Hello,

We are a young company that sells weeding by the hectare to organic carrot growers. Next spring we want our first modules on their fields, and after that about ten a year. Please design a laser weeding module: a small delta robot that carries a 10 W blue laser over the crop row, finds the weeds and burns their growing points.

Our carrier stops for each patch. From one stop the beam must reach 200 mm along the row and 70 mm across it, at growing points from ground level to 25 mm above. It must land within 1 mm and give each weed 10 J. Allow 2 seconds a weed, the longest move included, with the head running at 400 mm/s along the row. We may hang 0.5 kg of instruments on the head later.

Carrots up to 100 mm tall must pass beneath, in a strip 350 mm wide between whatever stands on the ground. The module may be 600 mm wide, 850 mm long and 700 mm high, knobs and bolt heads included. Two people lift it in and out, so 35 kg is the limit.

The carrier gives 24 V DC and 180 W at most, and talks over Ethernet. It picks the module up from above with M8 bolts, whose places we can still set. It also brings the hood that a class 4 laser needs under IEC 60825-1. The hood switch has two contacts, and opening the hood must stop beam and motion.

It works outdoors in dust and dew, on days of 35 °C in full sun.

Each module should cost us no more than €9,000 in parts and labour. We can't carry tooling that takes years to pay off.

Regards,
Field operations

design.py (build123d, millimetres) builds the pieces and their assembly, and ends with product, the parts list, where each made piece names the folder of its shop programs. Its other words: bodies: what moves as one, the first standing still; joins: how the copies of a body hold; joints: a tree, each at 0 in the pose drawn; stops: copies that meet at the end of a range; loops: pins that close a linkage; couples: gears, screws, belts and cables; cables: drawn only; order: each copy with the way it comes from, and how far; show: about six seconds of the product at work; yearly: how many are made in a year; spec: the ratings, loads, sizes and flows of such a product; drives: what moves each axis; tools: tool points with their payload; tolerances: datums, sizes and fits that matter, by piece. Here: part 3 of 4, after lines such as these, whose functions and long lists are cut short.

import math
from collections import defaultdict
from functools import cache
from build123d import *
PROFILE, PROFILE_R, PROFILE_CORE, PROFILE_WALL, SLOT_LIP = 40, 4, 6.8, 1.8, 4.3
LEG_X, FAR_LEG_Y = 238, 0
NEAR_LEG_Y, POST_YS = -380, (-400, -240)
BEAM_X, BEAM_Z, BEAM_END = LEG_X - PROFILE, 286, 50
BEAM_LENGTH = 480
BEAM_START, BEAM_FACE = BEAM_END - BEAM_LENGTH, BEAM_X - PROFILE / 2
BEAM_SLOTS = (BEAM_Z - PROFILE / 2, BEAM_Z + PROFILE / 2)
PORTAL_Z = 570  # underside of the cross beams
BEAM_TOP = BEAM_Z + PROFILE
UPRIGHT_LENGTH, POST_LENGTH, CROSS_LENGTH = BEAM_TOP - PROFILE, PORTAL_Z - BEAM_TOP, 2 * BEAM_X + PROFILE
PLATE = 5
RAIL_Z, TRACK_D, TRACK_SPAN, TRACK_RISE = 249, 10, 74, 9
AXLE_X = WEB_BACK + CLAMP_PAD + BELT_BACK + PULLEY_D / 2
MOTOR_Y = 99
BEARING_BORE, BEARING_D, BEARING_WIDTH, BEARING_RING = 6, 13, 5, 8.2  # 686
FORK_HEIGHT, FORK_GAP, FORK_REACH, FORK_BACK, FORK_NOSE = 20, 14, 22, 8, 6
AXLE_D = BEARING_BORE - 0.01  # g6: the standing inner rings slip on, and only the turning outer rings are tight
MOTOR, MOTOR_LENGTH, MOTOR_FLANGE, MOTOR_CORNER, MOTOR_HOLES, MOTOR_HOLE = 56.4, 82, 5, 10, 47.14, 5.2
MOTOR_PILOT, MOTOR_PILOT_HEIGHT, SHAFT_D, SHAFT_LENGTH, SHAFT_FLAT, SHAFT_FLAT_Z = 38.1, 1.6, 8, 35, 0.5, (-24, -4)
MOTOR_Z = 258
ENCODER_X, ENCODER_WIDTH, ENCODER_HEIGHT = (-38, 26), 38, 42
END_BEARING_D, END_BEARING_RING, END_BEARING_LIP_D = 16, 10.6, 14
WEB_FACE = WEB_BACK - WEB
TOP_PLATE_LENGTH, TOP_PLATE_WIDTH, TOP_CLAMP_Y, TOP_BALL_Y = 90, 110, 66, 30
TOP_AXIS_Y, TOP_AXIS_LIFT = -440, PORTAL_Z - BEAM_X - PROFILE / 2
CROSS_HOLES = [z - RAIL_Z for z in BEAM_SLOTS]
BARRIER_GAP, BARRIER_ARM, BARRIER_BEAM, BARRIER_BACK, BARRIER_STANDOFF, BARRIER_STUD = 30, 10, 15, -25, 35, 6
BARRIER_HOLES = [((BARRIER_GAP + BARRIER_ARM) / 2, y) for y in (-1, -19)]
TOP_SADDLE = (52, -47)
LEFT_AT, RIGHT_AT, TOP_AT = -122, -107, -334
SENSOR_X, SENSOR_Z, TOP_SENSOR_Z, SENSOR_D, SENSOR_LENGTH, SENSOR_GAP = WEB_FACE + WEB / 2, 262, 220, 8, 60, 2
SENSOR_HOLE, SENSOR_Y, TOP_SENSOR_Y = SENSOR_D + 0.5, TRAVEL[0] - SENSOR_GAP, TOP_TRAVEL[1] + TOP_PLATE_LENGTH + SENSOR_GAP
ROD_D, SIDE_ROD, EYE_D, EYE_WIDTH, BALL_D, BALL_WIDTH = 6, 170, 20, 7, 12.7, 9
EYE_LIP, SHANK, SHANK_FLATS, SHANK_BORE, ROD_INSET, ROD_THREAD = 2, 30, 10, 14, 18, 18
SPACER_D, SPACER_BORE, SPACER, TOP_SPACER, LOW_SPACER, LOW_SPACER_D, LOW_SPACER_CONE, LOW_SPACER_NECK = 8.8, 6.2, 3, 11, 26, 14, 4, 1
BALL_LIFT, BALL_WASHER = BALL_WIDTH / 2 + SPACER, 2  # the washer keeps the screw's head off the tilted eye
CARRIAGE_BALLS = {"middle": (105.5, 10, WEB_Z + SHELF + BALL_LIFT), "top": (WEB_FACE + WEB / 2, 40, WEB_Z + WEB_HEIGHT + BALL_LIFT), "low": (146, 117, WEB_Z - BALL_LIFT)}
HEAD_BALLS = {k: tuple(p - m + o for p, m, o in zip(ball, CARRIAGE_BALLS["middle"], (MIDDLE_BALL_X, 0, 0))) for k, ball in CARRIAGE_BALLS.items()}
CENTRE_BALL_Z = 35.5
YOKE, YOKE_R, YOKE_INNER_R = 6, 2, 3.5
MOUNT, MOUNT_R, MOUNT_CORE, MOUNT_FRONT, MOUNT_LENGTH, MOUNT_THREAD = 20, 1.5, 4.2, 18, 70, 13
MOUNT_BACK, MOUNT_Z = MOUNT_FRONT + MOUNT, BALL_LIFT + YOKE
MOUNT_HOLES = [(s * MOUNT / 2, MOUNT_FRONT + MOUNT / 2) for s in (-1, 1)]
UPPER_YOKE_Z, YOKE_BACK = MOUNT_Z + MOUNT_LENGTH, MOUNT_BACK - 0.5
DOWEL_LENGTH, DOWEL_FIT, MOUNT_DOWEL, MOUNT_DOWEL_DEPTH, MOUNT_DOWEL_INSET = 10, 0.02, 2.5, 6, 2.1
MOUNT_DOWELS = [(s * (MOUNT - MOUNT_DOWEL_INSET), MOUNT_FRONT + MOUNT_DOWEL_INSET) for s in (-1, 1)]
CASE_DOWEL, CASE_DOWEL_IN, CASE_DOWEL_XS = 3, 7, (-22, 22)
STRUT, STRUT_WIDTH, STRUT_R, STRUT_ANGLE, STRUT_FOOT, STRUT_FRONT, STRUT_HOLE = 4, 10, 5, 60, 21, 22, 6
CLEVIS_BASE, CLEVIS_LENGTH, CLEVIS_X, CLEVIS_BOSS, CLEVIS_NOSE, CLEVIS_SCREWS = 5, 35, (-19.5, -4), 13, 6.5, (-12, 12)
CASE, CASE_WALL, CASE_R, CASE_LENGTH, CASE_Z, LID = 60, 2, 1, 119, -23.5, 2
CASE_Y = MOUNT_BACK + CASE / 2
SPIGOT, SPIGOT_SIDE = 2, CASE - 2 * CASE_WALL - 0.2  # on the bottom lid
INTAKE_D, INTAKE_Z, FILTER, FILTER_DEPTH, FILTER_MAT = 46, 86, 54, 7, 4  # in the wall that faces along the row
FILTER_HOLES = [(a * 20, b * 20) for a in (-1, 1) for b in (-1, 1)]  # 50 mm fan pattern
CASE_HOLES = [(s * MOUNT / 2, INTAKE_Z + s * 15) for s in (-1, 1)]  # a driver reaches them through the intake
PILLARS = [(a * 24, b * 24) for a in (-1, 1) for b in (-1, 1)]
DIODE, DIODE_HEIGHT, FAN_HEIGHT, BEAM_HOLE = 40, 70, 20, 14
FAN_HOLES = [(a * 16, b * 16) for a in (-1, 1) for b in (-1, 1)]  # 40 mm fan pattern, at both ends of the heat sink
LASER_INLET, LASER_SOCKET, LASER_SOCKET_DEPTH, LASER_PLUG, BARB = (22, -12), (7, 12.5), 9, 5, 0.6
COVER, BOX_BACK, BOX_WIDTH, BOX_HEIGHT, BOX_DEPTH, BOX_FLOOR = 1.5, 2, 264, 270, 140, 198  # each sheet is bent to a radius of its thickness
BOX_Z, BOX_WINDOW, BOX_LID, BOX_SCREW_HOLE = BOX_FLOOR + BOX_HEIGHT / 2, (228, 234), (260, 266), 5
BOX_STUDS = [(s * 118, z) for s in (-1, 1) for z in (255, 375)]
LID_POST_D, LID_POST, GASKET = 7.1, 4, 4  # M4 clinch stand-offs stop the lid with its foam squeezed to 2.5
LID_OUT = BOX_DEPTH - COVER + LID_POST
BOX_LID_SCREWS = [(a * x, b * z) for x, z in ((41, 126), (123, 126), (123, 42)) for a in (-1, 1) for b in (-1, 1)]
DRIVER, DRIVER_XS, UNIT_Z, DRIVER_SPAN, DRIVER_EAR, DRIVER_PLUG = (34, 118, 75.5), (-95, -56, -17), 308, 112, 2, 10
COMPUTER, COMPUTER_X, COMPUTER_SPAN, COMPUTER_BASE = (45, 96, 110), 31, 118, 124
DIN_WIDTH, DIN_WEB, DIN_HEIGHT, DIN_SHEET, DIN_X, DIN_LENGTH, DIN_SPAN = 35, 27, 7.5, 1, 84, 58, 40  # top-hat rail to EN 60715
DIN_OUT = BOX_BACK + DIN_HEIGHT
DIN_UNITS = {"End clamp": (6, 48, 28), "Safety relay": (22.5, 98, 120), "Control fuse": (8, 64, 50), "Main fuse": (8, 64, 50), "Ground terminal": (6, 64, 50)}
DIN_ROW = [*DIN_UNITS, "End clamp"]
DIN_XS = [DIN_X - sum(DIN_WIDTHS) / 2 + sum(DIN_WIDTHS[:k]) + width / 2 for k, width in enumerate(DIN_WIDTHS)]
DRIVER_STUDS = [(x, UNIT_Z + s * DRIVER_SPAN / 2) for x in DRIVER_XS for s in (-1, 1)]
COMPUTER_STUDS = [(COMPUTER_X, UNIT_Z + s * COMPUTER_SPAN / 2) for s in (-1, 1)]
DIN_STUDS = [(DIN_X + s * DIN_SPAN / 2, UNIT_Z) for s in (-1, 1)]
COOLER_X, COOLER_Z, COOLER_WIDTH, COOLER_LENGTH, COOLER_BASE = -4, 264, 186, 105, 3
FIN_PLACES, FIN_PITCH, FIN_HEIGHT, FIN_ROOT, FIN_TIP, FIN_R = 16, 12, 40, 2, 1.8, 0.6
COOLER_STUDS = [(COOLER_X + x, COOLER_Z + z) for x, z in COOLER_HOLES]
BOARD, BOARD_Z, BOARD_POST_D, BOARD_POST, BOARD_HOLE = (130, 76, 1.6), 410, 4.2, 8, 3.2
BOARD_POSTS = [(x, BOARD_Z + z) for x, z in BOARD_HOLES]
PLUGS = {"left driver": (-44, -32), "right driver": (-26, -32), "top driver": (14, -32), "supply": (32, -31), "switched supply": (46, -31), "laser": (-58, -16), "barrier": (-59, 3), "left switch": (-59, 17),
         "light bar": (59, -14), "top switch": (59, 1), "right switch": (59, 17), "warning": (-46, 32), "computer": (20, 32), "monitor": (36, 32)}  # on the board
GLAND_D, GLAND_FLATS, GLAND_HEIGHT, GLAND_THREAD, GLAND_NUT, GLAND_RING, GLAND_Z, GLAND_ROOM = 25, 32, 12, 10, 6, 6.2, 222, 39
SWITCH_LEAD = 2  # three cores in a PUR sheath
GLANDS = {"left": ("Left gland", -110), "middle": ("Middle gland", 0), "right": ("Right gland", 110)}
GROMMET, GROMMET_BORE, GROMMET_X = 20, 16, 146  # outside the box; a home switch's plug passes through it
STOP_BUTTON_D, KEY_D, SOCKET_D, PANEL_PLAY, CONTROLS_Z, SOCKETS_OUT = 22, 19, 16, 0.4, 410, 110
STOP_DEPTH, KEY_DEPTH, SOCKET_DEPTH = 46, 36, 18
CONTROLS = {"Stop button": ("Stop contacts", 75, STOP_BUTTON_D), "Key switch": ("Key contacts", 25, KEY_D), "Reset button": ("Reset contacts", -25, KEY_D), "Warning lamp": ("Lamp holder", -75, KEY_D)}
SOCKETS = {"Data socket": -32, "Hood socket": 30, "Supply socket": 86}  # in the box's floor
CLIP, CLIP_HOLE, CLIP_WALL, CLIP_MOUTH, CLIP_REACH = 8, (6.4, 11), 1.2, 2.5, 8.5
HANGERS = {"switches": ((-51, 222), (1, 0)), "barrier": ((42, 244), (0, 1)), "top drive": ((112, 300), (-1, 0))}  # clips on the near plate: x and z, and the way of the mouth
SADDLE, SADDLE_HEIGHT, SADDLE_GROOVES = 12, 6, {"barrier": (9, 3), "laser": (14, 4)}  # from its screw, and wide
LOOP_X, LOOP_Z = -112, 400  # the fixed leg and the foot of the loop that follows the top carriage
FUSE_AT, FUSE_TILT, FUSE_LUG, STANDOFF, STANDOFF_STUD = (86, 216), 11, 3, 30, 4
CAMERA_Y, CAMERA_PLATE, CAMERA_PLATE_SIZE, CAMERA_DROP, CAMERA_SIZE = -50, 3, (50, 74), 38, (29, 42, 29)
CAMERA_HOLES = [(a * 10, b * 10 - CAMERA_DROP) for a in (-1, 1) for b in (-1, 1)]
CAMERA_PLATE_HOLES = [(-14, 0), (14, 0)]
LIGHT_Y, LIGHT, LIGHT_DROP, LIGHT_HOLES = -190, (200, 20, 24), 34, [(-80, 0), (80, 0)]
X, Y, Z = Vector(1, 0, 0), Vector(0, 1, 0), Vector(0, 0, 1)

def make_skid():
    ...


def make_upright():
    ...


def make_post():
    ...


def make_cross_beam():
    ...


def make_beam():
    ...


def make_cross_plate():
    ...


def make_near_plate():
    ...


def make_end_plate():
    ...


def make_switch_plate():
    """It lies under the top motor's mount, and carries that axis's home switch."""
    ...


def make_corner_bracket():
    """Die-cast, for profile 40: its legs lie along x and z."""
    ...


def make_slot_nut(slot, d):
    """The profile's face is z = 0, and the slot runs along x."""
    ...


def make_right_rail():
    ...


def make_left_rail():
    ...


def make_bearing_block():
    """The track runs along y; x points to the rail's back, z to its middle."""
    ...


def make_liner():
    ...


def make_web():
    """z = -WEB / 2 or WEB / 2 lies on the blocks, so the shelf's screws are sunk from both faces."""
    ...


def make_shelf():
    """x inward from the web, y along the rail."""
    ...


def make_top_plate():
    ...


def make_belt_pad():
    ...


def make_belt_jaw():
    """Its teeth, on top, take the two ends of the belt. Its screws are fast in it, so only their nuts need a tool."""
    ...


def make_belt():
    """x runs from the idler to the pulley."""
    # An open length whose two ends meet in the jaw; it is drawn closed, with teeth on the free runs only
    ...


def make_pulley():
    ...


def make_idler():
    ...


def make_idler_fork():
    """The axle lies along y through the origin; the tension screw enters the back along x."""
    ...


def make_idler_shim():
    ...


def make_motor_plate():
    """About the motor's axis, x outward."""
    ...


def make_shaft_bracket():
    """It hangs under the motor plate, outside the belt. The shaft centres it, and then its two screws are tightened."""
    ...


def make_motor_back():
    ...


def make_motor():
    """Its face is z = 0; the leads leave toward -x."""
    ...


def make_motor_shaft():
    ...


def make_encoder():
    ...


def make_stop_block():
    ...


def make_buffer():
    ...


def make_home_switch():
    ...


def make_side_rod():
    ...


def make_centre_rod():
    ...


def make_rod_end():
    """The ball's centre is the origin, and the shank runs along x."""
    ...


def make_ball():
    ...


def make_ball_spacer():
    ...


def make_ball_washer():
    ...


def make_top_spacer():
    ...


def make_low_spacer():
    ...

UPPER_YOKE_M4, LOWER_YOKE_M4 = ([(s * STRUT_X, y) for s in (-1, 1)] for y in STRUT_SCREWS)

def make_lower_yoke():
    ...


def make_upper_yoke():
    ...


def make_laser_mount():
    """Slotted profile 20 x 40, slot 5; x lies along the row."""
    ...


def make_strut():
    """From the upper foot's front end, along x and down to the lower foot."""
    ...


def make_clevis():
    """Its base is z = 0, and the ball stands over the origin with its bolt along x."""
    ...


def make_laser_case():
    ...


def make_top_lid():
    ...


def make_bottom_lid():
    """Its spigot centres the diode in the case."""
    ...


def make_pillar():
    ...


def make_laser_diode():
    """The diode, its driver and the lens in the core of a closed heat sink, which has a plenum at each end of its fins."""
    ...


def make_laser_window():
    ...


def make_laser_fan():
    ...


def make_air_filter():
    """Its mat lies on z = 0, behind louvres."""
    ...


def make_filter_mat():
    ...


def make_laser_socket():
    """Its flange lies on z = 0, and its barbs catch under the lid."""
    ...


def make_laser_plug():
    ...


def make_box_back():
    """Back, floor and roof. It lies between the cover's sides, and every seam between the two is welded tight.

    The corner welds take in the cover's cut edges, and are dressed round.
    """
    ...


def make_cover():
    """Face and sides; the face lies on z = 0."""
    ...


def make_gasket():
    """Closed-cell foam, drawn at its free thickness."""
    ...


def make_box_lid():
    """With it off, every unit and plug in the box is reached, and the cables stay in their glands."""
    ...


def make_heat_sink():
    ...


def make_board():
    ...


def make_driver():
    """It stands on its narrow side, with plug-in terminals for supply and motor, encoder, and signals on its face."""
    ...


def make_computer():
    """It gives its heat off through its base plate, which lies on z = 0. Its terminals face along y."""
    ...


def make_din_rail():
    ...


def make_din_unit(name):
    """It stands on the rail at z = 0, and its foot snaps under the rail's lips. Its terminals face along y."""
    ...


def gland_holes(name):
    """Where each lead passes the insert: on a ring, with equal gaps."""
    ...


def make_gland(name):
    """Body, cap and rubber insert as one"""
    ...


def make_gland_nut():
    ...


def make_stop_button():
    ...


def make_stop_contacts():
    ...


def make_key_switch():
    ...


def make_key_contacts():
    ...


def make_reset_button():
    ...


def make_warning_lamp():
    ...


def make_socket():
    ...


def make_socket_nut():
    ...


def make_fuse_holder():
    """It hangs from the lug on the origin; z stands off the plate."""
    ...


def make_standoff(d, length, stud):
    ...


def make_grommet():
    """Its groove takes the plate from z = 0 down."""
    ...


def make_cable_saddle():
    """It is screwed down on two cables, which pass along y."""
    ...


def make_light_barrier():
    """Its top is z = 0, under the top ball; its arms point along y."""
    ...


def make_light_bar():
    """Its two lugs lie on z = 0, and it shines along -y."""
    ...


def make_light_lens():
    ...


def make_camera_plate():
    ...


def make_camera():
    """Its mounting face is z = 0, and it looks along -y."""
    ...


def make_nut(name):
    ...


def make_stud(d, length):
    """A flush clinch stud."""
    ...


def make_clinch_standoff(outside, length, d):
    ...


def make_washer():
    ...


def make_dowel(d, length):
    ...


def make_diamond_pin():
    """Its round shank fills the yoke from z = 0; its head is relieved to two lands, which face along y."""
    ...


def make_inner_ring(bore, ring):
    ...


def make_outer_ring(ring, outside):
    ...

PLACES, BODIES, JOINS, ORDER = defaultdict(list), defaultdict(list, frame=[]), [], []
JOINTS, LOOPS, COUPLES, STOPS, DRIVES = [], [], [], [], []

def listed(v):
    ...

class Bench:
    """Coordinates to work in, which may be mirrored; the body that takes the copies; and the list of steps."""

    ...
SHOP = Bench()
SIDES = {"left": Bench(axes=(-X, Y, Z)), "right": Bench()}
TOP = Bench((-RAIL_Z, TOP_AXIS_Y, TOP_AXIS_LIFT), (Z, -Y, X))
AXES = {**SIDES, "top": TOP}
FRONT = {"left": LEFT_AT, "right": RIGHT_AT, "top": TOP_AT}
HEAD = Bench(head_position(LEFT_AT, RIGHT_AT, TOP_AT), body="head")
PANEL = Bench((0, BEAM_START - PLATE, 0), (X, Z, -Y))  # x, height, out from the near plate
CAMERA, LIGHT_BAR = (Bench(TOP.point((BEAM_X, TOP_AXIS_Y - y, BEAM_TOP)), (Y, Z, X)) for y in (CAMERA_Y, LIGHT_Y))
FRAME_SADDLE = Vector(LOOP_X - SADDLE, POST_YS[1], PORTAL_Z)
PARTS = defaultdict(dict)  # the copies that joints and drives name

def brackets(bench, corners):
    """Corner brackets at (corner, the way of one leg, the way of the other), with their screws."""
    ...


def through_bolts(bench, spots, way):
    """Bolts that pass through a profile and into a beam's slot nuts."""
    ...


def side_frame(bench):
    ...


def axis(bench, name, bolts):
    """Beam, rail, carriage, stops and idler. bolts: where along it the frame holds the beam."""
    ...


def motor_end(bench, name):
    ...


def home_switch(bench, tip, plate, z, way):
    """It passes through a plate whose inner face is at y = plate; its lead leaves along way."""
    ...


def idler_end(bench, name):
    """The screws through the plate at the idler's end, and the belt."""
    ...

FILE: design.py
def frame():
    for name, side in SIDES.items():
        side_frame(side)
        aside = side.at(aside=True)
        axis(aside, name, (NEAR_LEG_Y, FAR_LEG_Y))
        side.take(f"{name} axis", aside, -X, 40)
        through_bolts(side, [(LEG_X + PROFILE / 2, y, z) for y in (NEAR_LEG_Y, FAR_LEG_Y) for z in BEAM_SLOTS], X)
        side.fit("Slot nut M8", [(BEAM_X, y + PROFILE, BEAM_TOP) for y in POST_YS], -Y, BEAM_LENGTH, x=Y, z=Z)
        side.fit("Post", [(BEAM_X, y, BEAM_TOP) for y in POST_YS], Z, 20, x=X, z=Z)
        side.fit("Slot nut M8", [(BEAM_X, y + PROFILE / 2, BEAM_TOP + PROFILE / 2) for y in POST_YS], Z, POST_LENGTH, x=Z, z=Y)
        side.fit("Slot nut M8", [(BEAM_FACE, y, PORTAL_Z - PROFILE / 2) for y in POST_YS], Z, 40, x=Z, z=-X)
        brackets(side, [((BEAM_X, y + PROFILE / 2, BEAM_TOP), Y, Z) for y in POST_YS])
    SHOP.fit("Cross plate", [(0, BEAM_END + PLATE, 0)], Y, 20, x=X, z=-Y)
    SHOP.fit("Near plate", [(0, BEAM_START, 0)], -Y, 20, x=X, z=-Y)
    for name, side in SIDES.items():
        motor_end(side, name)
        idler_end(side, name)
        home_switch(side, SENSOR_Y, BEAM_START, SENSOR_Z, -Y)
    for y in POST_YS:
        SHOP.fit("Cross beam", [(-CROSS_LENGTH / 2, y, PORTAL_Z + PROFILE / 2)], Z, 20, x=Z, z=X)
        if y == FRAME_SADDLE.Y:
            SHOP.fit("Slot nut M6", [FRAME_SADDLE], -X, 120, x=X, z=-Z)
        for side in SIDES.values():
            side.fit("Slot nut M8", [(BEAM_X - PROFILE, y, PORTAL_Z)], X, 80, x=X, z=-Z)
            brackets(side, [((BEAM_FACE, y, PORTAL_Z), -X, -Z)])
    aside = TOP.at(aside=True)
    axis(aside, "top", [TOP_AXIS_Y - y for y in POST_YS])
    sights = [CAMERA_Y + y for y, _ in CAMERA_PLATE_HOLES] + [LIGHT_Y + y for y, _ in LIGHT_HOLES]
    aside.fit("Slot nut M6", [(BEAM_X, TOP_AXIS_Y - y, BEAM_TOP) for y in sights], -Y, BEAM_LENGTH + 20, x=Y, z=Z)
    aside.fit("End plate", [(0, BEAM_START, 0)], -Y, 20, x=X, y=Z)
    aside.fit("Switch plate", [(0, BEAM_END + PLATE, 0)], Y, 20, x=X, y=Z)
    motor_end(aside, "top")
    idler_end(aside, "top")
    home_switch(aside, TOP_SENSOR_Y, BEAM_END, TOP_SENSOR_Z, Y)
    SHOP.take("top axis", aside, -Z, 30)
    through_bolts(SHOP, [(x, y, PORTAL_Z + PROFILE) for x in CROSS_HOLES for y in POST_YS], Z)

def platform(bench):
    mount_y = MOUNT_FRONT + MOUNT / 2
    bench.fit("Laser mount", [(0, mount_y, MOUNT_Z)], Z, 20, x=Y, z=Z)
    bench.put([*[bench.copy("Slot nut M4", (-MOUNT / 2, MOUNT_FRONT, CENTRE_BALL_Z + z), x=Z, z=-Y) for z in CLEVIS_SCREWS],
               *[bench.copy("Slot nut M4", (x, MOUNT_BACK, CASE_Z + z), x=Z, z=Y) for x, z in CASE_HOLES]], Z, MOUNT_LENGTH)
    bench.fit("Clevis", [(0, MOUNT_FRONT, CENTRE_BALL_Z)], -Y, 20, x=X, z=-Y)
    bench.screw("Button screw M4x10", [(-MOUNT / 2, MOUNT_FRONT - CLEVIS_BASE, CENTRE_BALL_Z + z) for z in CLEVIS_SCREWS], -Y)
    upper = bench.at((0, 0, UPPER_YOKE_Z), aside=True)
    name = upper.fit("Upper yoke", [(0, 0, 0)], Z, 20, x=X, z=Z)[0]
    upper.press("Mount dowel", [(*MOUNT_DOWELS[0], YOKE - DOWEL_LENGTH)], -Z, 12, name)
    upper.press("Diamond pin", [(*MOUNT_DOWELS[1], YOKE)], -Z, 12, name, x=X, z=-Z)
    upper.press("Case dowel", [(x, YOKE_BACK - CASE_DOWEL_IN, YOKE / 2) for x in CASE_DOWEL_XS], Y, 20, name, z=Y)
    bench.take("upper yoke", upper, Z, 20)
    bench.screw("Button screw M5x16", [(x, y, UPPER_YOKE_Z + YOKE) for x, y in MOUNT_HOLES], Z)
    bench.fit("Strut", [(x, STRUT_FRONT, UPPER_YOKE_Z - STRUT) for x, _ in UPPER_YOKE_M4], -Z, 20, x=Y, z=Z)
    bench.screw("Button screw M4x10", [(x, y, UPPER_YOKE_Z - STRUT) for x, y in UPPER_YOKE_M4], -Z)
    lower = bench.at((0, 0, BALL_LIFT), aside=True)
    name = lower.fit("Lower yoke", [(0, 0, 0)], Z, 20, x=X, z=Z)[0]
    lower.press("Mount dowel", [(*MOUNT_DOWELS[0], 0)], Z, 12, name)
    lower.press("Diamond pin", [(*MOUNT_DOWELS[1], 0)], Z, 12, name, x=X, z=Z)
    bench.take("lower yoke", lower, -Z, 20)
    bench.screw("Button screw M5x16", [(x, y, BALL_LIFT) for x, y in MOUNT_HOLES], -Z)
    bench.screw("Button screw M4x10", [(x, y, MOUNT_Z + STRUT) for x, y in LOWER_YOKE_M4], Z)
    case = bench.at((0, CASE_Y, CASE_Z))
    case.fit("Laser case", [(0, 0, 0)], Y, 100, x=X, z=Z)
    case.fit("Button screw M4x6", [(x, CASE_WALL - CASE / 2, z) for x, z in CASE_HOLES], Y, CASE + 10, z=Y)
    core = case.at((0, 0, SPIGOT), aside=True)
    PARTS["head"]["lid"] = core.fit("Bottom lid", [(0, 0, -LID - SPIGOT)], Z, 20, x=X, z=Z)[0]
    core.put([core.copy("Laser diode", x=X), core.copy("Laser window"), core.copy("Laser fan", (0, 0, DIODE_HEIGHT), x=X)], Z, 20)
    core.screw("Button screw M3x25", [(x, y, DIODE_HEIGHT + FAN_HEIGHT) for x, y in FAN_HOLES], Z)
    core.fit("Pillar", [(x, y, 0) for x, y in PILLARS], Z, CASE_LENGTH)
    core.screw("Sunk screw M3x10", [(x, y, -LID - SPIGOT) for x, y in FAN_HOLES + PILLARS], -Z)
    case.take("laser core", core, -Z, CASE_LENGTH + 10)
    top = case.fit("Top lid", [(0, 0, CASE_LENGTH)], Z, 20, x=X, z=Z)[0]
    case.screw("Button screw M3x8", [(x, y, CASE_LENGTH + LID) for x, y in PILLARS], Z)
    JOINS.append([case.fit("Laser socket", [(*LASER_INLET, CASE_LENGTH + LID)], Z, 15, x=X, z=Z)[0], top, "snap"])
    case.fit("Laser plug", [(*LASER_INLET, CASE_LENGTH + LID)], Z, 15, x=X, z=Z)
    case.put([case.copy(piece, (0, CASE / 2, INTAKE_Z), x=X, z=Y) for piece in ("Air filter", "Filter mat")], Y, 20)
    case.screw("Button screw M3x10", [(x, CASE / 2 + FILTER_DEPTH, INTAKE_Z + z) for x, z in FILTER_HOLES], Y)


SPACERS = {"Ball spacer": SPACER, "Top spacer": TOP_SPACER, "Low spacer": LOW_SPACER}


def link(name, piece, start, end, carriage, bolt, studs):
    """A rod with its two ends, from a carriage's ball to the platform's; built aside.

    The platform's end has a left-hand thread, so the rod is turned to length in a jig and locked there.
    studs: (screw, tapped spacer, the side of the screw's head) at each end. The spacer is a round nut that is locked on the screw and clamps
    washer and ball, so the three ride on the rod as one shouldered stud, which is screwed home until the spacer seats.
    """
    along = (end - start).normalized()
    flat = (bolt - along * bolt.dot(along)).normalized()
    bench = Bench(body=name, steps=[])
    bench.fit(piece, [start + along * ROD_INSET], flat, 20, z=along)
    ends = ((start, along, carriage, ("Lock nut M6", "Rod end", "Ball")), (end, -along, "head", ("Left-hand nut M6", "Left-hand rod end", "Left-hand ball")))
    for (ball, way, body, (nut, eye, sphere)), (screw, spacer, side) in zip(ends, studs):
        bench.fit(nut, [ball + way * SHANK], -way, 45, x=flat.cross(way), z=way)
        bench.put([bench.copy(eye, ball, x=way, z=flat), bench.copy(sphere, ball, z=bolt, body=body)], -way, 45)
        bench.fit("Ball washer", [ball + side * BALL_WIDTH / 2], side, 10, z=side, body=body)
        bench.screw(screw, [ball + side * (BALL_WIDTH / 2 + BALL_WASHER)], side, body=body)
        bench.fit(spacer, [ball - side * (BALL_WIDTH / 2 + SPACERS[spacer])], -side, 40, z=side, body=body)
    # A rod end turns freely about its bolt and tilts 29 degrees either way from square to it; these ranges lie evenly about the drawn pose
    tilt = math.floor(29 - abs(90 - along.get_angle(bolt)))
    swing = {"tilt": [-tilt, tilt], "lean": [-tilt, tilt], "turn": [-45, 45]}
    JOINTS.append({"name": name, "type": "ball", "on": carriage, "moves": name, "at": listed(start), "axis": listed(bolt), "range": swing})
    if name == "left middle rod":
        JOINTS.append({"name": "head", "type": "ball", "on": name, "moves": "head", "at": listed(end), "axis": listed(bolt), "range": swing})
    else:
        LOOPS.append({"between": [name, "head"], "type": "ball", "at": listed(end), "axis": listed(bolt)})
    return bench


def linkage():
    """The balls are polymer, so their screws take 1 N m only; they, the pulleys' set screws and all screws that ride on a carriage or the platform go in with thread locker."""
    studs = {"middle": [("Cap screw M6x25", "Ball spacer", Z), ("Cap screw M6x20", "Ball spacer", -Z)],
             "top": [("Cap screw M6x25", "Ball spacer", Z), ("Cap screw M6x35", "Top spacer", Z)],
             "low": [("Cap screw M6x20", "Ball spacer", -Z), ("Cap screw M6x45", "Low spacer", -Z)]}

    def side_rod(side, kind, path):
        bench, name, (x, y, z) = SIDES[side], f"{side} {kind} rod", HEAD_BALLS[kind]
        start, end = bench.point(Vector(CARRIAGE_BALLS[kind]) + Y * FRONT[side]), HEAD.point((bench.way(X).X * x, y, z))
        bench.take(name, link(name, "Side rod", start, end, f"{side} carriage", Z, studs[kind]), path=path)

    for side in SIDES:
        side_rod(side, "middle", [(0, 0, 25)])
    aside = HEAD.at(aside=True)
    platform(aside)
    SHOP.take("platform", aside, path=[(0, 0, 20), (0, 150, 0)])
    centre = link("centre rod", "Centre rod", *CENTRE, "top carriage", X, [("Cap screw M6x25", "Ball spacer", X)] * 2)
    SHOP.take("centre rod", centre, path=[(20, 0, 0), (0, -40, 0), (80, 0, 0), (0, 0, 150), (15, 0, 0), (0, 0, 280)])
    for side in SIDES:
        side_rod(side, "top", [(0, 0, 40), (-45, 0, 0), (0, 300, 0)])
        side_rod(side, "low", [(0, 0, -45)])
    barrier = SHOP.at(CENTRE[0] + Z * MOUNT_FRONT, "top carriage")
    barrier.fit("Barrier standoff", [(*at, 0) for at in BARRIER_HOLES], -Z, 10, x=Y, z=-Z)
    barrier.fit("Light barrier", [(0, 0, -BARRIER_STANDOFF)], -Z, 15, x=X, z=Z)
    barrier.screw("Cap screw M4x16", [(*at, -BARRIER_STANDOFF - BARRIER_ARM) for at in BARRIER_HOLES], -Z)


def mount(bench, head, body, at, way, sheet):
    """A panel device: its head from outside, its ring nut from inside."""
    bench.fit(head, [at], way, 20, x=X, z=way)
    bench.fit(body, [Vector(at) - way * sheet], -way, 20, x=X, z=way)


def control_box(bench):
    back = bench.fit("Box back", [(0, BOX_Z, 0)], Z, 20, x=X, z=Z)[0]
    bench.press("Box stud", [(*at, BOX_BACK) for at in BOX_STUDS], Z, BOX_DEPTH + 20, back, z=-Z)
    bench.press("Sink stud", [(*at, BOX_BACK) for at in COOLER_STUDS], Z, BOX_DEPTH + 20, back, z=-Z)
    bench.press("Unit stud", [(*at, 0) for at in DRIVER_STUDS + COMPUTER_STUDS + DIN_STUDS], -Z, 25, back)
    bench.press("Board post", [(*at, 0) for at in BOARD_POSTS], -Z, 25, back)
    cover = bench.at((0, BOX_Z, BOX_DEPTH), aside=True)
    name = cover.fit("Cover", [(0, 0, 0)], Z, 20, x=X, z=-Z)[0]
    cover.press("Lid post", [(*at, -COVER) for at in BOX_LID_SCREWS], -Z, BOX_DEPTH + 5, name)
    bench.take("cover", cover, Z, BOX_DEPTH + 10)
    JOINS.append([name, back, "weld"])
    bench.fit("Heat sink", [(COOLER_X, COOLER_Z, 0)], -Z, 20, x=X, z=Y)
    bench.fit("Nut M4", [(*at, -COOLER_BASE) for at in COOLER_STUDS], -Z, FIN_HEIGHT + 5, x=Y, z=-Z)  # with thread locker
    for piece, x in GLANDS.values():
        bench.fit(piece, [(x, GLAND_Z, 0)], -Z, 30, x=X, z=Z)
        bench.put([bench.copy("Gland nut", (x, GLAND_Z, BOX_BACK), x=X, z=Z)], path=[(0, 0, 15), (-x / 4, 25, 0), (0, 0, BOX_DEPTH)])
    for piece, x in SOCKETS.items():
        mount(bench, piece, "Socket nut", (x, BOX_FLOOR, SOCKETS_OUT), -Y, BOX_BACK)
    rail = bench.fit("DIN rail", [(DIN_X, UNIT_Z, BOX_BACK)], Z, BOX_DEPTH + 5, x=X, z=Z)[0]
    bench.fit("Nut M4", [(*at, BOX_BACK + DIN_SHEET) for at in DIN_STUDS], Z, BOX_DEPTH + 5, x=X, z=Z)
    bench.fit("Driver", [(x, UNIT_Z, BOX_BACK) for x in DRIVER_XS], Z, BOX_DEPTH + 5, x=X, z=Z)
    bench.fit("Computer", [(COMPUTER_X, UNIT_Z, BOX_BACK)], Z, BOX_DEPTH + 5, x=X, z=Z)
    bench.fit("Nut M4", [(*at, BOX_BACK + DRIVER_EAR) for at in DRIVER_STUDS + COMPUTER_STUDS], Z, BOX_DEPTH + 5, x=X, z=Z)
    for piece, x in zip(DIN_ROW, DIN_XS):
        JOINS.append([bench.fit(piece, [(x, UNIT_Z, DIN_OUT)], Z, BOX_DEPTH + 5, x=X, z=Z)[0], rail, "snap"])
    bench.fit("Motion board", [(0, BOARD_Z, BOARD_POST)], Z, BOX_DEPTH + 5, x=X, z=Z)
    bench.fit("Button screw M3x8", [(*at, BOARD_POST + BOARD[2]) for at in BOARD_POSTS], Z, BOX_DEPTH + 5)


def electrics():
    for k, x in ((1, LOOP_X - 9), (1, 91), (2, 91)):
        JOINS.append([SHOP.fit("Cable clip", [(x, POST_YS[k - 1] + 10, PORTAL_Z)], -Z, 15, x=X, z=-Z)[0], f"Cross beam-{k}", "glue"])
    for s in (-1, 1):
        JOINS.append([PANEL.fit("Plate grommet", [(s * GROMMET_X, GLAND_Z, 0)], Z, 15)[0], "Near plate-1", "snap"])
    aside = PANEL.at(aside=True)
    control_box(aside)
    PANEL.take("control box", aside, Z, 30)
    PANEL.fit("Nut M6", [(*at, -PLATE) for at in BOX_STUDS], -Z, 15, x=X, z=-Z)
    tilt = math.radians(FUSE_TILT)
    PANEL.fit("Standoff", [(*FUSE_AT, -PLATE)], -Z, 20, x=Y, z=-Z)
    PANEL.fit("Fuse holder", [(*FUSE_AT, -PLATE - STANDOFF)], -Z, 20, x=-Vector(math.cos(tilt), math.sin(tilt)), z=-Z)
    PANEL.screw("Cap screw M3x8", [(*FUSE_AT, -PLATE - STANDOFF - FUSE_LUG)], -Z)
    PANEL.fit("Gasket", [(0, BOX_Z, (BOX_DEPTH + LID_OUT) / 2)], Z, 20, x=X, z=Z)
    lid = PANEL.at((0, 0, LID_OUT), aside=True)
    lid.fit("Box lid", [(0, BOX_Z, 0)], Z, 20, x=X, z=Z)
    for head, (body, x, _) in CONTROLS.items():
        mount(lid, head, body, (x, CONTROLS_Z, COVER), Z, COVER)
    PANEL.take("box lid", lid, Z, STOP_DEPTH + 10)
    PANEL.screw("Button screw M4x6", [(x, BOX_Z + z, LID_OUT + COVER) for x, z in BOX_LID_SCREWS], Z)
    camera = CAMERA.at(aside=True)
    camera.fit("Camera plate", [(0, 0, 0)], Z, 20, x=X, z=Z)
    camera.fit("Camera", [(0, -CAMERA_DROP, CAMERA_PLATE)], Z, 20, x=X, z=Z)
    camera.screw("Button screw M3x8", [(*at, 0) for at in CAMERA_HOLES], -Z)
    CAMERA.take("camera", camera, Z, 20)
    CAMERA.screw("Black screw M6x14", [(*at, CAMERA_PLATE) for at in CAMERA_PLATE_HOLES], Z)
    LIGHT_BAR.put([LIGHT_BAR.copy(piece, x=X, z=Z) for piece in ("Light bar", "Light lens")], path=[(0, 0, 45), (320, 0, 0)])
    LIGHT_BAR.screw("Black screw M6x14", [(*at, CAMERA_PLATE) for at in LIGHT_HOLES], Z)
    for k, side in enumerate(SIDES.values(), 1):
        for y in (-345, 30):
            JOINS.append([side.fit("Cable clip", [(BEAM_FACE, y, 316)], -X, 15, x=Z, z=-X)[0], f"Beam-{k}", "glue"])
    for at, mouth in HANGERS.values():
        JOINS.append([PANEL.fit("Cable clip", [Vector(*at, -PLATE) - Vector(mouth) * CLIP_REACH], -Z, 15, x=mouth, z=-Z)[0], "Near plate-1", "glue"])
    for at, along, body in ((FRAME_SADDLE, X, "frame"), (CARRIAGE_SADDLE, Y, "top carriage")):
        SHOP.fit("Cable saddle", [at], -Z, 15, x=along, z=-Z, body=body)
        SHOP.screw("Button screw M6x12", [at - Z * SADDLE_HEIGHT], -Z, body=body)
    for t in TIES:
        tie = SHOP.copy("Cable tie", on_rod(t, 0), x=ROD_BACK, z=ROD_WAY, body="centre rod")
        ORDER.append({"put": [tie], "in_place": "tied"})
        JOINS.append([tie, "Centre rod-1", "tie"])


def cable(d, finish, *corners):
    """A cable through corners, each rounded; a corner is a point of the frame, or (body, point)."""
    bodies, points = zip(*[(c[0], Vector(c[1])) if isinstance(c, tuple) and len(c) == 2 else ("frame", Vector(c)) for c in corners])
    legs = [b - a for a, b in zip(points, points[1:])]
    through = [(bodies[0], points[0], legs[0])]
    for k, (a, b) in enumerate(zip(legs, legs[1:]), 1):
        reach = min(max(3.8 * d * math.tan(math.radians(a.get_angle(b)) / 2), 12), a.length / (2 if k > 1 else 1), b.length / (2 if k < len(legs) - 1 else 1))
        through += [(bodies[k], points[k] - a.normalized() * reach, a), (bodies[k], points[k] + b.normalized() * reach, b)]
    through.append((bodies[-1], points[-1], legs[-1]))
    kept = [p for p, before in zip(through, [None, *through]) if not before or (p[1] - before[1]).length > 3]
    kept[-1] = through[-1]
    return {"d": d, "finish": finish, "through": [[body, listed(at), listed(way.normalized())] for body, at, way in kept]}


def box(*corners):
    """Points in the control box: x, height, and how far out from the near plate."""
    return [PANEL.point(corner) for corner in corners]


def plug(name, out):
    """A board's socket, and the corner above it."""
    x, z = PLUGS[name][0], BOARD_Z + PLUGS[name][1]
    return box((x, z, BOARD_POST + BOARD[2]), (x, z, out))


def driver(x, up, out):
    """A driver's terminal, and the corner above it."""
    return box((x, UNIT_Z + up, BOX_BACK + DRIVER[2] + DRIVER_PLUG), (x, UNIT_Z + up, out))


def terminal(name, out, z, dx=0):
    """The terminal of the computer or of a unit on the rail, and the corner over or under it at a height."""
    x, (_, long, _) = (COMPUTER_X, COMPUTER) if name == "Computer" else (DIN_XS[DIN_ROW.index(name)], DIN_UNITS[name])
    return box((x + dx, UNIT_Z + math.copysign(long / 2, z - UNIT_Z), out), (x + dx, z, out))


def socket(name, z, dx=0, out=0):
    x = SOCKETS[name] + dx
    return box((x, BOX_FLOOR + BOX_BACK + SOCKET_DEPTH, SOCKETS_OUT + out), (x, z, SOCKETS_OUT + out))


def control(name, out, dx=0, dz=0):
    x, z = CONTROLS[name][1] + dx, CONTROLS_Z + dz
    return box((x, z, LID_OUT - (STOP_DEPTH if name == "Stop button" else KEY_DEPTH)), (x, z, out))


def gland(place, lead, out, y):
    """The corners before and behind a lead's hole, from the inside outward."""
    piece, x = GLANDS[place]
    u, v = gland_holes(piece)[lead]
    return [*box((x + u, GLAND_Z + v, out)), (x + u, y, GLAND_Z + v)]


def hanging(y, *sag):
    """A loop that hangs at y through (x, z) points."""
    return [Vector(x, y, z) for x, z in sag]


def twisted(course, side):
    """One of two cables that wind round a course, a quarter turn from corner to corner."""
    ways = [b - a for a, b in zip(course[:1] + course, course[1:] + course[-1:])]
    return [p + (Y * side * 0.75 * SWITCH_LEAD).rotate(Axis((0, 0, 0), way), 90 * k) for k, (p, way) in enumerate(zip(course, ways))]


def hanger(name, off=0):
    """The corners before and behind a clip on the near plate, upward or leftward; off is toward its mouth."""
    (x, z), (u, v) = HANGERS[name]
    return [(x + u * off - v * run, BEAM_START + CLIP_WALL + CLIP_HOLE[0] / 2, z + v * off + abs(u) * run) for run in (-2 * CLIP, 2 * CLIP)]


def lane(x, out):
    """Down between the units, from the board to the glands."""
    return box((x, UNIT_Z + 70, out), (x, UNIT_Z - 58, out))


def on_rod(t, off=5.1):
    return CENTRE[1] + ROD_WAY * t + ROD_BACK * off


def axis_cables():
    """Motor and encoder of each axis. The top axis's two cross the near end in a drip loop, and rise on the right."""
    left, right, top = DRIVER_XS
    lead_x, plug_x, lead_z, plug_z = AXLE_X - MOTOR / 2 - 4, AXLE_X + ENCODER_X[0] - 6.5, MOTOR_Z + MOTOR_LENGTH - 7, MOTOR_Z + MOTOR_LENGTH + 26
    runs = []
    for name, s, x, sag, loop in (("left", -1, left, 12, 112), ("right", 1, right, 0, 130)):
        along = lambda z: [(s * 173.6, -385, z), (s * 173.6, -320, z), (s * 174.5, -240, z - sag), (s * 174.5, -110, z - sag), (s * 173.6, -70, z + 1), (s * 173.6, 62, z)]
        across = lambda to, z, out: box((x, z, out), (to, z, out)) if s > 0 else []
        runs += [
            cable(5, BLACK_LEAD, *driver(x - 3, -20, 120 + 12 * s), *across(116, 246, 132), *gland(name, "motor", 90, -403), (s * 130, -403, 322), *along(322), (s * loop, 62, lead_z - 4), (s * loop, MOTOR_Y, lead_z), (s * lead_x, MOTOR_Y, lead_z)),
            cable(4, GREY_LEAD, *driver(x + 3, 2, 120 + 6 * s), *across(104, 240, 126), *gland(name, "encoder", 80, -407), (s * 124, -407, 327), *along(327), (s * 123, 62, 345), (s * 123, MOTOR_Y - 10 * s, plug_z), (s * plug_x, MOTOR_Y - 10 * s, plug_z)),
        ]
    lead, encoder = TOP.point((lead_x, MOTOR_Y, lead_z)), TOP.point((plug_x, MOTOR_Y - 10, plug_z))
    return runs + [
        cable(5, BLUE_LEAD, *driver(top - 3, -20, 118), *box((top - 3, 232, 118), (-108, 226, 118)), *gland("left", "top motor", 70, -408), (-78, -408, 213), *MOTOR_SAG,
              (78, -413, 222), (100, -421, 260), *hanger("top drive", 2.5), (109, -403, ROOF), (lead.X, lead.Y, ROOF), lead),
        cable(4, RED_LEAD, *driver(top + 3, 2, 118), *box((top + 3, 225, 118), (-100, 220, 118)), *gland("left", "top encoder", 70, -407), (-76, -403, 220), *ENCODER_SAG,
              (72, -407.4, 218), (86, -407.4, 234), (106, -416, 257), *hanger("top drive", -2.5), (encoder.X, -400, ROOF), (encoder.X, encoder.Y, ROOF), encoder),
    ]


def switch_cables():
    """All three leave by the right gland. The left and top ones cross over twisted together, and the right one's spare length hangs beside them."""
    lane_x, lane_z = 127, BOARD_Z + PLUGS["left switch"][1]
    leaving = lambda name, out, y: [*plug(f"{name} switch", out), *box((lane_x, lane_z, out)), lane(lane_x, out)[1], *gland("right", f"{name} switch", out, y)]
    to_side = lambda s: [(s * 134, -417, 243), (s * GROMMET_X, -413, GLAND_Z), (s * GROMMET_X, -466, GLAND_Z), (s * SENSOR_X, -466, SENSOR_Z), (s * SENSOR_X, SENSOR_Y - SENSOR_LENGTH, SENSOR_Z)]
    sensor = TOP.point((SENSOR_X, TOP_SENSOR_Y + SENSOR_LENGTH, TOP_SENSOR_Z))
    return [
        cable(SWITCH_LEAD, GREEN_LEAD, *leaving("left", 54, -411), (92, -413, 210), (76, -421, 209), *twisted(PAIR_SAG, -1), hanger("switches", -4)[1], (-85, -420, 242), *to_side(-1)),
        cable(SWITCH_LEAD, OCHRE_LEAD, *leaving("top", 50, -408), (94, -410, 207), (77, -418, 206), *twisted(PAIR_SAG, 1), hanger("switches", -1.5)[1], (-68, -421, 248), (-103, -410, 254),
              (-103, -410, ROOF), (sensor.X, sensor.Y - 22, ROOF), sensor - Y * 22, sensor),
        cable(SWITCH_LEAD, BLACK_LEAD, *leaving("right", 38, -405), (104, -406, 213), (90, -409, 211), (76, -417, 210), *SWITCH_SAGS[0], *hanger("switches", 3.5), (-30, -422, 240), (-30, -420, 256), (-50, -422, 256),
              *hanger("switches", 1)[::-1], *SWITCH_SAGS[1], (42, -424, 218), (70, -427, 222), (96, -427, 243), *to_side(1)),
    ]


def head_cables():
    """Camera, light bar, and the loop to the light barrier and the laser."""
    ball, inlet, under = CENTRE[0], HEAD.point((LASER_INLET[0], CASE_Y + LASER_INLET[1], CASE_Z)), PORTAL_Z - CLIP_WALL - CLIP_HOLE[0] / 2
    camera, light = CAMERA.point((0, CAMERA_SIZE[1] / 2 - CAMERA_DROP, CAMERA_PLATE + CAMERA_SIZE[2] / 2)), LIGHT_BAR.point((-LIGHT[0] / 2, -LIGHT_DROP, LIGHT[2] / 2))
    drip = lambda lift: [(x, -403, z + lift) for x, z in ((30, 214), (44, 201), (60, 193), (76, 195), (93, 203), (99, 235))]

    def loop(lead, lane_x, out, spare=()):
        (off, d), (x, y, z) = SADDLE_GROOVES[lead], FRAME_SADDLE
        x, grip = x + off, CARRIAGE_SADDLE + (0, off, -d / 2)
        leg = grip + X * (off - 47)
        return [*plug(lead, out), *lane(lane_x, out), *gland("left", lead, out, -407), *spare, (x, -410, 330), (x, -410, under), (x, -370, under), (x, y - 30, z - d / 2), (x, y + 26, z - d / 2), (x, y + 26, LOOP_Z),
                *[("top carriage", p) for p in ((leg.X, leg.Y, LOOP_Z), leg)]], grip

    hank = [(-64, -413, 224), *BARRIER_SAGS[0], (58, -415, 220), *hanger("barrier"), (28, -409, 228), (32, -409, 210), *BARRIER_SAGS[1], (-50, -409, 220), (-114, -404, 262)]
    (laser, laser_grip), (barrier, barrier_grip) = loop("laser", -124, 48), loop("barrier", -118, 56, hank)
    return [
        cable(4, BLACK_LEAD, *terminal("Computer", 66, 238), *gland("middle", "camera", 66, -403), *drip(0), (102, -410, 300), (102, -410, under), (102, -200, under), (camera.X, camera.Y, under), camera),
        cable(3.5, BLACK_LEAD, *plug("light bar", 76), *lane(4, 76), *gland("middle", "light bar", 76, -403), *drip(5), (97, -410, 300), (97, -410, under), (97, -360, under), light - Y * 35, light),
        cable(3, BLUE_LEAD, *barrier, *[("top carriage", p) for p in (barrier_grip + X * 23, ball + (-21, -19, MOUNT_FRONT - BARRIER_STANDOFF))]),
        cable(4, GREY_LEAD, *laser, *[("top carriage", p) for p in (laser_grip + X * 20, ball + (-20, 40, 0))], ("centre rod", on_rod(265)), ("centre rod", on_rod(TIES[0] - 12)),
              *[("head", p) for p in (*LASER_BOW, inlet + Z * 140, inlet + Z * (CASE_LENGTH + LID + LASER_PLUG))]),
        cable(4, GREY_LEAD, *[("head", inlet + p) for p in ((0, 0, CASE_LENGTH + LID - LASER_SOCKET_DEPTH), (1, 0, SPIGOT + DIODE_HEIGHT - 14))]),
    ]


def box_cables():
    left, right, top = DRIVER_XS
    relay = lambda dx, out, z: terminal("Safety relay", out, z, dx)
    fuse_y = BEAM_START + STANDOFF + 5.5
    runs = [
        # supply: socket, main fuse, and from it the control fuse and the blade fuse
        cable(3.5, RED_LEAD, *socket("Supply socket", 238, -3), *terminal("Main fuse", 45, 238)[::-1]),
        cable(3.5, BLUE_LEAD, *socket("Supply socket", 244, 3), *terminal("Ground terminal", 52, 244)[::-1]),
        cable(2.5, RED_LEAD, *terminal("Main fuse", 50, 354), *terminal("Control fuse", 25, 354)[::-1]),
        cable(3.5, BLACK_LEAD, *terminal("Main fuse", 30, 358), *box((120, 358, 30), (120, 240, 30)), *gland("middle", "fuse in", 30, fuse_y), *[(x, fuse_y, z) for x, z in ((26, 224), (28, 202), (42, 193), (55.2, 197.7))]),
        cable(3.5, BLACK_LEAD, (65, fuse_y, 213), (62, fuse_y, 240), *gland("middle", "fuse out", 38, fuse_y)[::-1], *relay(-6, 38, 240)[::-1]),
        cable(2.5, RED_LEAD, *terminal("Control fuse", 25, 246), *relay(6, 62, 246)[::-1]),
        cable(2.5, BLUE_LEAD, *terminal("Ground terminal", 38, 244), *relay(6, 74, 244)[::-1]),
        cable(3.5, BLACK_LEAD, *relay(-6, 86, 243), *terminal("Computer", 86, 243)[::-1]),
        cable(3, RED_LEAD, *relay(0, 52, 379), *plug("supply", 52)[::-1]),
        cable(3, RED_LEAD, *relay(6, 40, 379), *plug("switched supply", 40)[::-1]),
        # reset, emission warning, the relay's signalling contact, and the computer's serial and Ethernet lines
        cable(3, YELLOW_LEAD, *relay(-6, 88, 378), *box((CONTROLS["Reset button"][1], 378, 88)), *control("Reset button", 88)[::-1]),
        cable(3, RED_LEAD, *plug("warning", 60), *control("Warning lamp", 60)[::-1]),
        cable(2, GREY_LEAD, *relay(-6, 44, 410), *plug("monitor", 44)[::-1]),
        cable(3, GREY_LEAD, *terminal("Computer", 60, 400), *plug("computer", 60)[::-1]),
        cable(4, GREY_LEAD, *terminal("Computer", 106, 246, -19), *socket("Data socket", 240)[::-1]),
    ]
    for s in (-1, 1):  # each of the relay's two channels runs through stop button, key switch and hood socket
        runs += [
            cable(2, YELLOW_LEAD, *relay(6, 70 - 4 * s, CONTROLS_Z + 6 * s), control("Stop button", 80, 3, 6 * s)[0]),
            cable(2, YELLOW_LEAD, *control("Stop button", 82, -8, 6 * s), *control("Key switch", 82, 5, 6 * s)[::-1]),
            cable(2, YELLOW_LEAD, *control("Key switch", 94, -5, 6 * s), *lane(3 - 3 * s, 94), *socket("Hood socket", 234, -3, 3 * s)[::-1]),
            cable(2, YELLOW_LEAD, *socket("Hood socket", 238, 3, 3 * s), *relay(0, SOCKETS_OUT + 3 * s, 238)[::-1]),
        ]
    return runs + [
        # 0 V and switched 24 V pass under the units to the first driver
        cable(3.5, BLUE_LEAD, *terminal("Ground terminal", 24, 236), *box((top - 3, 236, 24), (top - 3, 236, 102)), *driver(top - 3, -42, 102)[::-1]),
        cable(3.5, RED_LEAD, *relay(0, 54, 232), *box((top + 3, 232, 54), (top + 3, 232, 102)), *driver(top + 3, -42, 102)[::-1]),
        # ground, step, direction, enable and alarm: a 5-core lead from the board over the top of each driver
        *[cable(3.5, BLUE_LEAD, *plug(f"{name} driver", 26), *box((x, UNIT_Z + 62, 60), (x, UNIT_Z + 62, 104)), *driver(x, 32, 104)[::-1]) for name, x in zip(AXES, DRIVER_XS)],
        # 0 V and switched 24 V from driver to driver
        *[cable(2.5, colour, *driver(a, up, 98), *driver(b, up, 98)[::-1]) for a, b in ((top, right), (right, left)) for up, colour in ((-36, RED_LEAD), (-30, BLUE_LEAD))],
    ]


BLACK_LEAD, GREY_LEAD, BLUE_LEAD, RED_LEAD, YELLOW_LEAD = "black rubber", "#77787a plastic", "#173a5e plastic", "#8e1418 plastic", "yellow plastic"
OCHRE_LEAD, GREEN_LEAD = "#c8901c plastic", "#1d6a50 plastic"
ROOF = BOX_FLOOR + BOX_HEIGHT + 5  # where cables pass over the box
# The loops across the near end are the drip loops and spare length of cables to motor, encoder and sensors, each held by its gland and a clip.
MOTOR_SAG = hanging(-412, (-68, 186), (-58, 171), (-43, 159), (-24, 151), (-6, 148), (9, 150), (27, 156), (45, 167), (58, 179), (69, 195))
ENCODER_SAG = hanging(-407.4, (-69, 195), (-60, 179), (-45, 166), (-26, 157), (-7, 153), (12, 155), (30, 162), (45, 171), (56, 183), (63, 196))
PAIR_SAG = hanging(-423.5, (65, 194), (57, 182), (52, 166), (44, 154), (32, 145), (18, 141), (4, 143), (-11, 147), (-26, 155), (-38, 167), (-47, 180), (-54, 192))
SWITCH_SAGS = (hanging(-417, (65, 192), (56, 174), (39, 160), (18, 149), (-3, 146), (-20, 150), (-36, 159), (-46, 175), (-47, 183), (-44, 198)),
               hanging(-420, (-45, 196), (-42, 184), (-36, 167), (-23, 152), (-2, 146), (18, 149), (31, 156), (37, 169), (36, 179), (30, 196), (34, 206)))
BARRIER_SAGS = (hanging(-414, (-38, 202), (-22, 192), (-7, 190), (9, 192), (24, 200), (40, 210)), hanging(-409, (19, 202), (-1, 197), (-22, 200)))
TIES = (200, 250)  # up the centre rod from its lower ball
LASER_BOW = [(6, -19, 339), (24, 58, 329), (35, 107, 329), (23, 114, 306)]  # 260 mm of lead from the lower tie to the plug, for the centre rod's whole swing


CENTRE = (TOP.point((WEB_FACE - MOUNT_FRONT, TOP_AT + TOP_BALL_Y, RAIL_Z)), HEAD.point((0, 0, CENTRE_BALL_Z)))
CARRIAGE_SADDLE = TOP.point((WEB_FACE, TOP_AT + TOP_SADDLE[0], RAIL_Z + TOP_SADDLE[1]))
ROD_WAY = (CENTRE[0] - CENTRE[1]).normalized()
ROD_BACK = X.cross(ROD_WAY).normalized() * -1
frame()
linkage()
electrics()

if __name__ == "__main__":
    assembly = Compound(children=[
        *[place * make_skid() for place in PLACES["Skid"]],  # Skid
        *[place * make_slot_nut(8, 8) for place in PLACES["Slot nut M8"]],  # Slot nut M8
        *[place * make_upright() for place in PLACES["Upright"]],  # Upright
        *[place * make_corner_bracket() for place in PLACES["Corner bracket"]],  # Corner bracket
        *[place * make_beam() for place in PLACES["Beam"]],  # Beam

        *[place * make_slot_nut(8, 6) for place in PLACES["Slot nut M6"]],  # Slot nut M6
        *[place * make_left_rail() for place in PLACES["Left rail"]],  # Left rail
        *[place * make_web() for place in PLACES["Web"]],  # Web
        *[place * make_shelf() for place in PLACES["Shelf"]],  # Shelf
        *[place * make_bearing_block() for place in PLACES["Tapped block"]],  # Tapped block
        *[place * make_liner() for place in PLACES["Liner"]],  # Liner
        *[place * make_bearing_block() for place in PLACES["Plain block"]],  # Plain block
        *[place * make_belt_pad() for place in PLACES["Belt pad"]],  # Belt pad
        *[place * make_belt_jaw() for place in PLACES["Belt jaw"]],  # Belt jaw
        *[place * make_nut("ISO10511 M3") for place in PLACES["Nut M3"]],  # Nut M3
        *[place * make_stop_block() for place in PLACES["Stop block"]],  # Stop block
        *[place * make_buffer() for place in PLACES["Buffer"]],  # Buffer
        *[place * make_idler() for place in PLACES["Idler"]],  # Idler
        *[place * make_inner_ring(BEARING_BORE, BEARING_RING) for place in PLACES["Bearing inner ring"]],  # Bearing inner ring
        *[place * make_outer_ring(BEARING_RING, BEARING_D) for place in PLACES["Bearing outer ring"]],  # Bearing outer ring
        *[place * make_idler_shim() for place in PLACES["Idler shim"]],  # Idler shim
        *[place * make_idler_fork() for place in PLACES["Idler fork"]],  # Idler fork
        *[place * make_dowel(AXLE_D, FORK_HEIGHT) for place in PLACES["Idler axle"]],  # Idler axle
        *[place * make_washer() for place in PLACES["Washer M8"]],  # Washer M8
        *[place * make_post() for place in PLACES["Post"]],  # Post
        *[place * make_right_rail() for place in PLACES["Right rail"]],  # Right rail
        *[place * make_cross_plate() for place in PLACES["Cross plate"]],  # Cross plate
        *[place * make_near_plate() for place in PLACES["Near plate"]],  # Near plate
        *[place * make_motor_back() for place in PLACES["Motor back"]],  # Motor back
        *[place * make_motor_plate() for place in PLACES["Motor plate"]],  # Motor plate
        *[place * make_motor() for place in PLACES["Motor"]],  # Motor
        *[place * make_motor_shaft() for place in PLACES["Motor shaft"]],  # Motor shaft
        *[place * make_encoder() for place in PLACES["Encoder"]],  # Encoder
        *[place * make_pulley() for place in PLACES["Pulley"]],  # Pulley
        *[place * make_shaft_bracket() for place in PLACES["Shaft bracket"]],  # Shaft bracket
        *[place * make_inner_ring(SHAFT_D, END_BEARING_RING) for place in PLACES["End bearing inner ring"]],  # End bearing inner ring
        *[place * make_outer_ring(END_BEARING_RING, END_BEARING_D) for place in PLACES["End bearing outer ring"]],  # End bearing outer ring
        *[place * make_nut("ISO4035 M5") for place in PLACES["Thin nut M5"]],  # Thin nut M5
        *[place * make_belt() for place in PLACES["Belt"]],  # Belt
        *[place * make_home_switch() for place in PLACES["Home switch"]],  # Home switch
        *[place * make_nut("ISO4035 M8x1") for place in PLACES["Sensor nut"]],  # Sensor nut
        *[place * make_cross_beam() for place in PLACES["Cross beam"]],  # Cross beam
        *[place * make_top_plate() for place in PLACES["Top plate"]],  # Top plate
        *[place * make_clevis() for place in PLACES["Clevis"]],  # Clevis
        *[place * make_end_plate() for place in PLACES["End plate"]],  # End plate
        *[place * make_switch_plate() for place in PLACES["Switch plate"]],  # Switch plate
        *[place * make_ball_spacer() for place in PLACES["Ball spacer"]],  # Ball spacer
        *[place * make_side_rod() for place in PLACES["Side rod"]],  # Side rod
        *[place * make_nut("ISO4035 M6") for place in PLACES["Lock nut M6"]],  # Lock nut M6
        *[place * make_rod_end() for place in PLACES["Rod end"]],  # Rod end
        *[place * make_ball() for place in PLACES["Ball"]],  # Ball
        *[place * make_nut("ISO4035 M6") for place in PLACES["Left-hand nut M6"]],  # Left-hand nut M6
        *[place * make_rod_end() for place in PLACES["Left-hand rod end"]],  # Left-hand rod end
        *[place * make_ball() for place in PLACES["Left-hand ball"]],  # Left-hand ball
        *[place * make_ball_washer() for place in PLACES["Ball washer"]],  # Ball washer
        *[place * make_laser_mount() for place in PLACES["Laser mount"]],  # Laser mount
        *[place * make_slot_nut(5, 4) for place in PLACES["Slot nut M4"]],  # Slot nut M4
        *[place * make_upper_yoke() for place in PLACES["Upper yoke"]],  # Upper yoke
        *[place * make_strut() for place in PLACES["Strut"]],  # Strut
        *[place * make_lower_yoke() for place in PLACES["Lower yoke"]],  # Lower yoke
        *[place * make_dowel(MOUNT_DOWEL, DOWEL_LENGTH) for place in PLACES["Mount dowel"]],  # Mount dowel
        *[place * make_diamond_pin() for place in PLACES["Diamond pin"]],  # Diamond pin
        *[place * make_dowel(CASE_DOWEL, DOWEL_LENGTH) for place in PLACES["Case dowel"]],  # Case dowel
        *[place * make_laser_case() for place in PLACES["Laser case"]],  # Laser case
        *[place * make_bottom_lid() for place in PLACES["Bottom lid"]],  # Bottom lid
        *[place * make_laser_diode() for place in PLACES["Laser diode"]],  # Laser diode
        *[place * make_laser_window() for place in PLACES["Laser window"]],  # Laser window
        *[place * make_laser_fan() for place in PLACES["Laser fan"]],  # Laser fan
        *[place * make_pillar() for place in PLACES["Pillar"]],  # Pillar
        *[place * make_top_lid() for place in PLACES["Top lid"]],  # Top lid
        *[place * make_laser_socket() for place in PLACES["Laser socket"]],  # Laser socket
        *[place * make_laser_plug() for place in PLACES["Laser plug"]],  # Laser plug
        *[place * make_air_filter() for place in PLACES["Air filter"]],  # Air filter
        *[place * make_filter_mat() for place in PLACES["Filter mat"]],  # Filter mat
        *[place * make_top_spacer() for place in PLACES["Top spacer"]],  # Top spacer
        *[place * make_low_spacer() for place in PLACES["Low spacer"]],  # Low spacer
        *[place * make_centre_rod() for place in PLACES["Centre rod"]],  # Centre rod
        *[place * make_standoff(4, BARRIER_STANDOFF, BARRIER_STUD) for place in PLACES["Barrier standoff"]],  # Barrier standoff
        *[place * make_light_barrier() for place in PLACES["Light barrier"]],  # Light barrier
        *[place * make_grommet() for place in PLACES["Plate grommet"]],  # Plate grommet
        *[place * make_box_back() for place in PLACES["Box back"]],  # Box back
        *[place * make_stud(6, 16) for place in PLACES["Box stud"]],  # Box stud
        *[place * make_stud(4, 10) for place in PLACES["Sink stud"]],  # Sink stud
        *[place * make_stud(4, 8) for place in PLACES["Unit stud"]],  # Unit stud
        *[place * make_clinch_standoff(BOARD_POST_D, BOARD_POST, 3) for place in PLACES["Board post"]],  # Board post
        *[place * make_heat_sink() for place in PLACES["Heat sink"]],  # Heat sink
        *[place * make_gland("Left gland") for place in PLACES["Left gland"]],  # Left gland
        *[place * make_gland("Middle gland") for place in PLACES["Middle gland"]],  # Middle gland
        *[place * make_gland("Right gland") for place in PLACES["Right gland"]],  # Right gland
        *[place * make_gland_nut() for place in PLACES["Gland nut"]],  # Gland nut
        *[place * make_din_rail() for place in PLACES["DIN rail"]],  # DIN rail
        *[place * make_nut("ISO4032 M4") for place in PLACES["Nut M4"]],  # Nut M4
        *[place * make_nut("ISO7040 M6") for place in PLACES["Nut M6"]],  # Nut M6
        *[place * make_driver() for place in PLACES["Driver"]],  # Driver
        *[place * make_computer() for place in PLACES["Computer"]],  # Computer
        *[place * make_din_unit("Safety relay") for place in PLACES["Safety relay"]],  # Safety relay
        *[place * make_din_unit("Control fuse") for place in PLACES["Control fuse"]],  # Control fuse
        *[place * make_din_unit("Main fuse") for place in PLACES["Main fuse"]],  # Main fuse
        *[place * make_din_unit("Ground terminal") for place in PLACES["Ground terminal"]],  # Ground terminal
        *[place * make_din_unit("End clamp") for place in PLACES["End clamp"]],  # End clamp
        *[place * make_board() for place in PLACES["Motion board"]],  # Motion board
        *[place * make_standoff(3, STANDOFF, STANDOFF_STUD) for place in PLACES["Standoff"]],  # Standoff
        *[place * make_fuse_holder() for place in PLACES["Fuse holder"]],  # Fuse holder
        *[place * make_cover() for place in PLACES["Cover"]],  # Cover
        *[place * make_clinch_standoff(LID_POST_D, LID_POST, 4) for place in PLACES["Lid post"]],  # Lid post
        *[place * make_gasket() for place in PLACES["Gasket"]],  # Gasket
        *[place * make_socket() for place in PLACES["Supply socket"]],  # Supply socket
        *[place * make_socket() for place in PLACES["Hood socket"]],  # Hood socket
        *[place * make_socket() for place in PLACES["Data socket"]],  # Data socket
        *[place * make_socket_nut() for place in PLACES["Socket nut"]],  # Socket nut
        *[place * make_box_lid() for place in PLACES["Box lid"]],  # Box lid
        *[place * make_stop_button() for place in PLACES["Stop button"]],  # Stop button
        *[place * make_stop_contacts() for place in PLACES["Stop contacts"]],  # Stop contacts
        *[place * make_key_switch() for place in PLACES["Key switch"]],  # Key switch
        *[place * make_key_contacts() for place in PLACES["Key contacts"]],  # Key contacts
        *[place * make_reset_button() for place in PLACES["Reset button"]],  # Reset button
        *[place * make_key_contacts() for place in PLACES["Reset contacts"]],  # Reset contacts
        *[place * make_warning_lamp() for place in PLACES["Warning lamp"]],  # Warning lamp
        *[place * make_key_contacts() for place in PLACES["Lamp holder"]],  # Lamp holder
        *[place * make_camera_plate() for place in PLACES["Camera plate"]],  # Camera plate
        *[place * make_camera() for place in PLACES["Camera"]],  # Camera
        *[place * make_light_bar() for place in PLACES["Light bar"]],  # Light bar
        *[place * make_light_lens() for place in PLACES["Light lens"]],  # Light lens
        *[place * make_cable_saddle() for place in PLACES["Cable saddle"]],  # Cable saddle
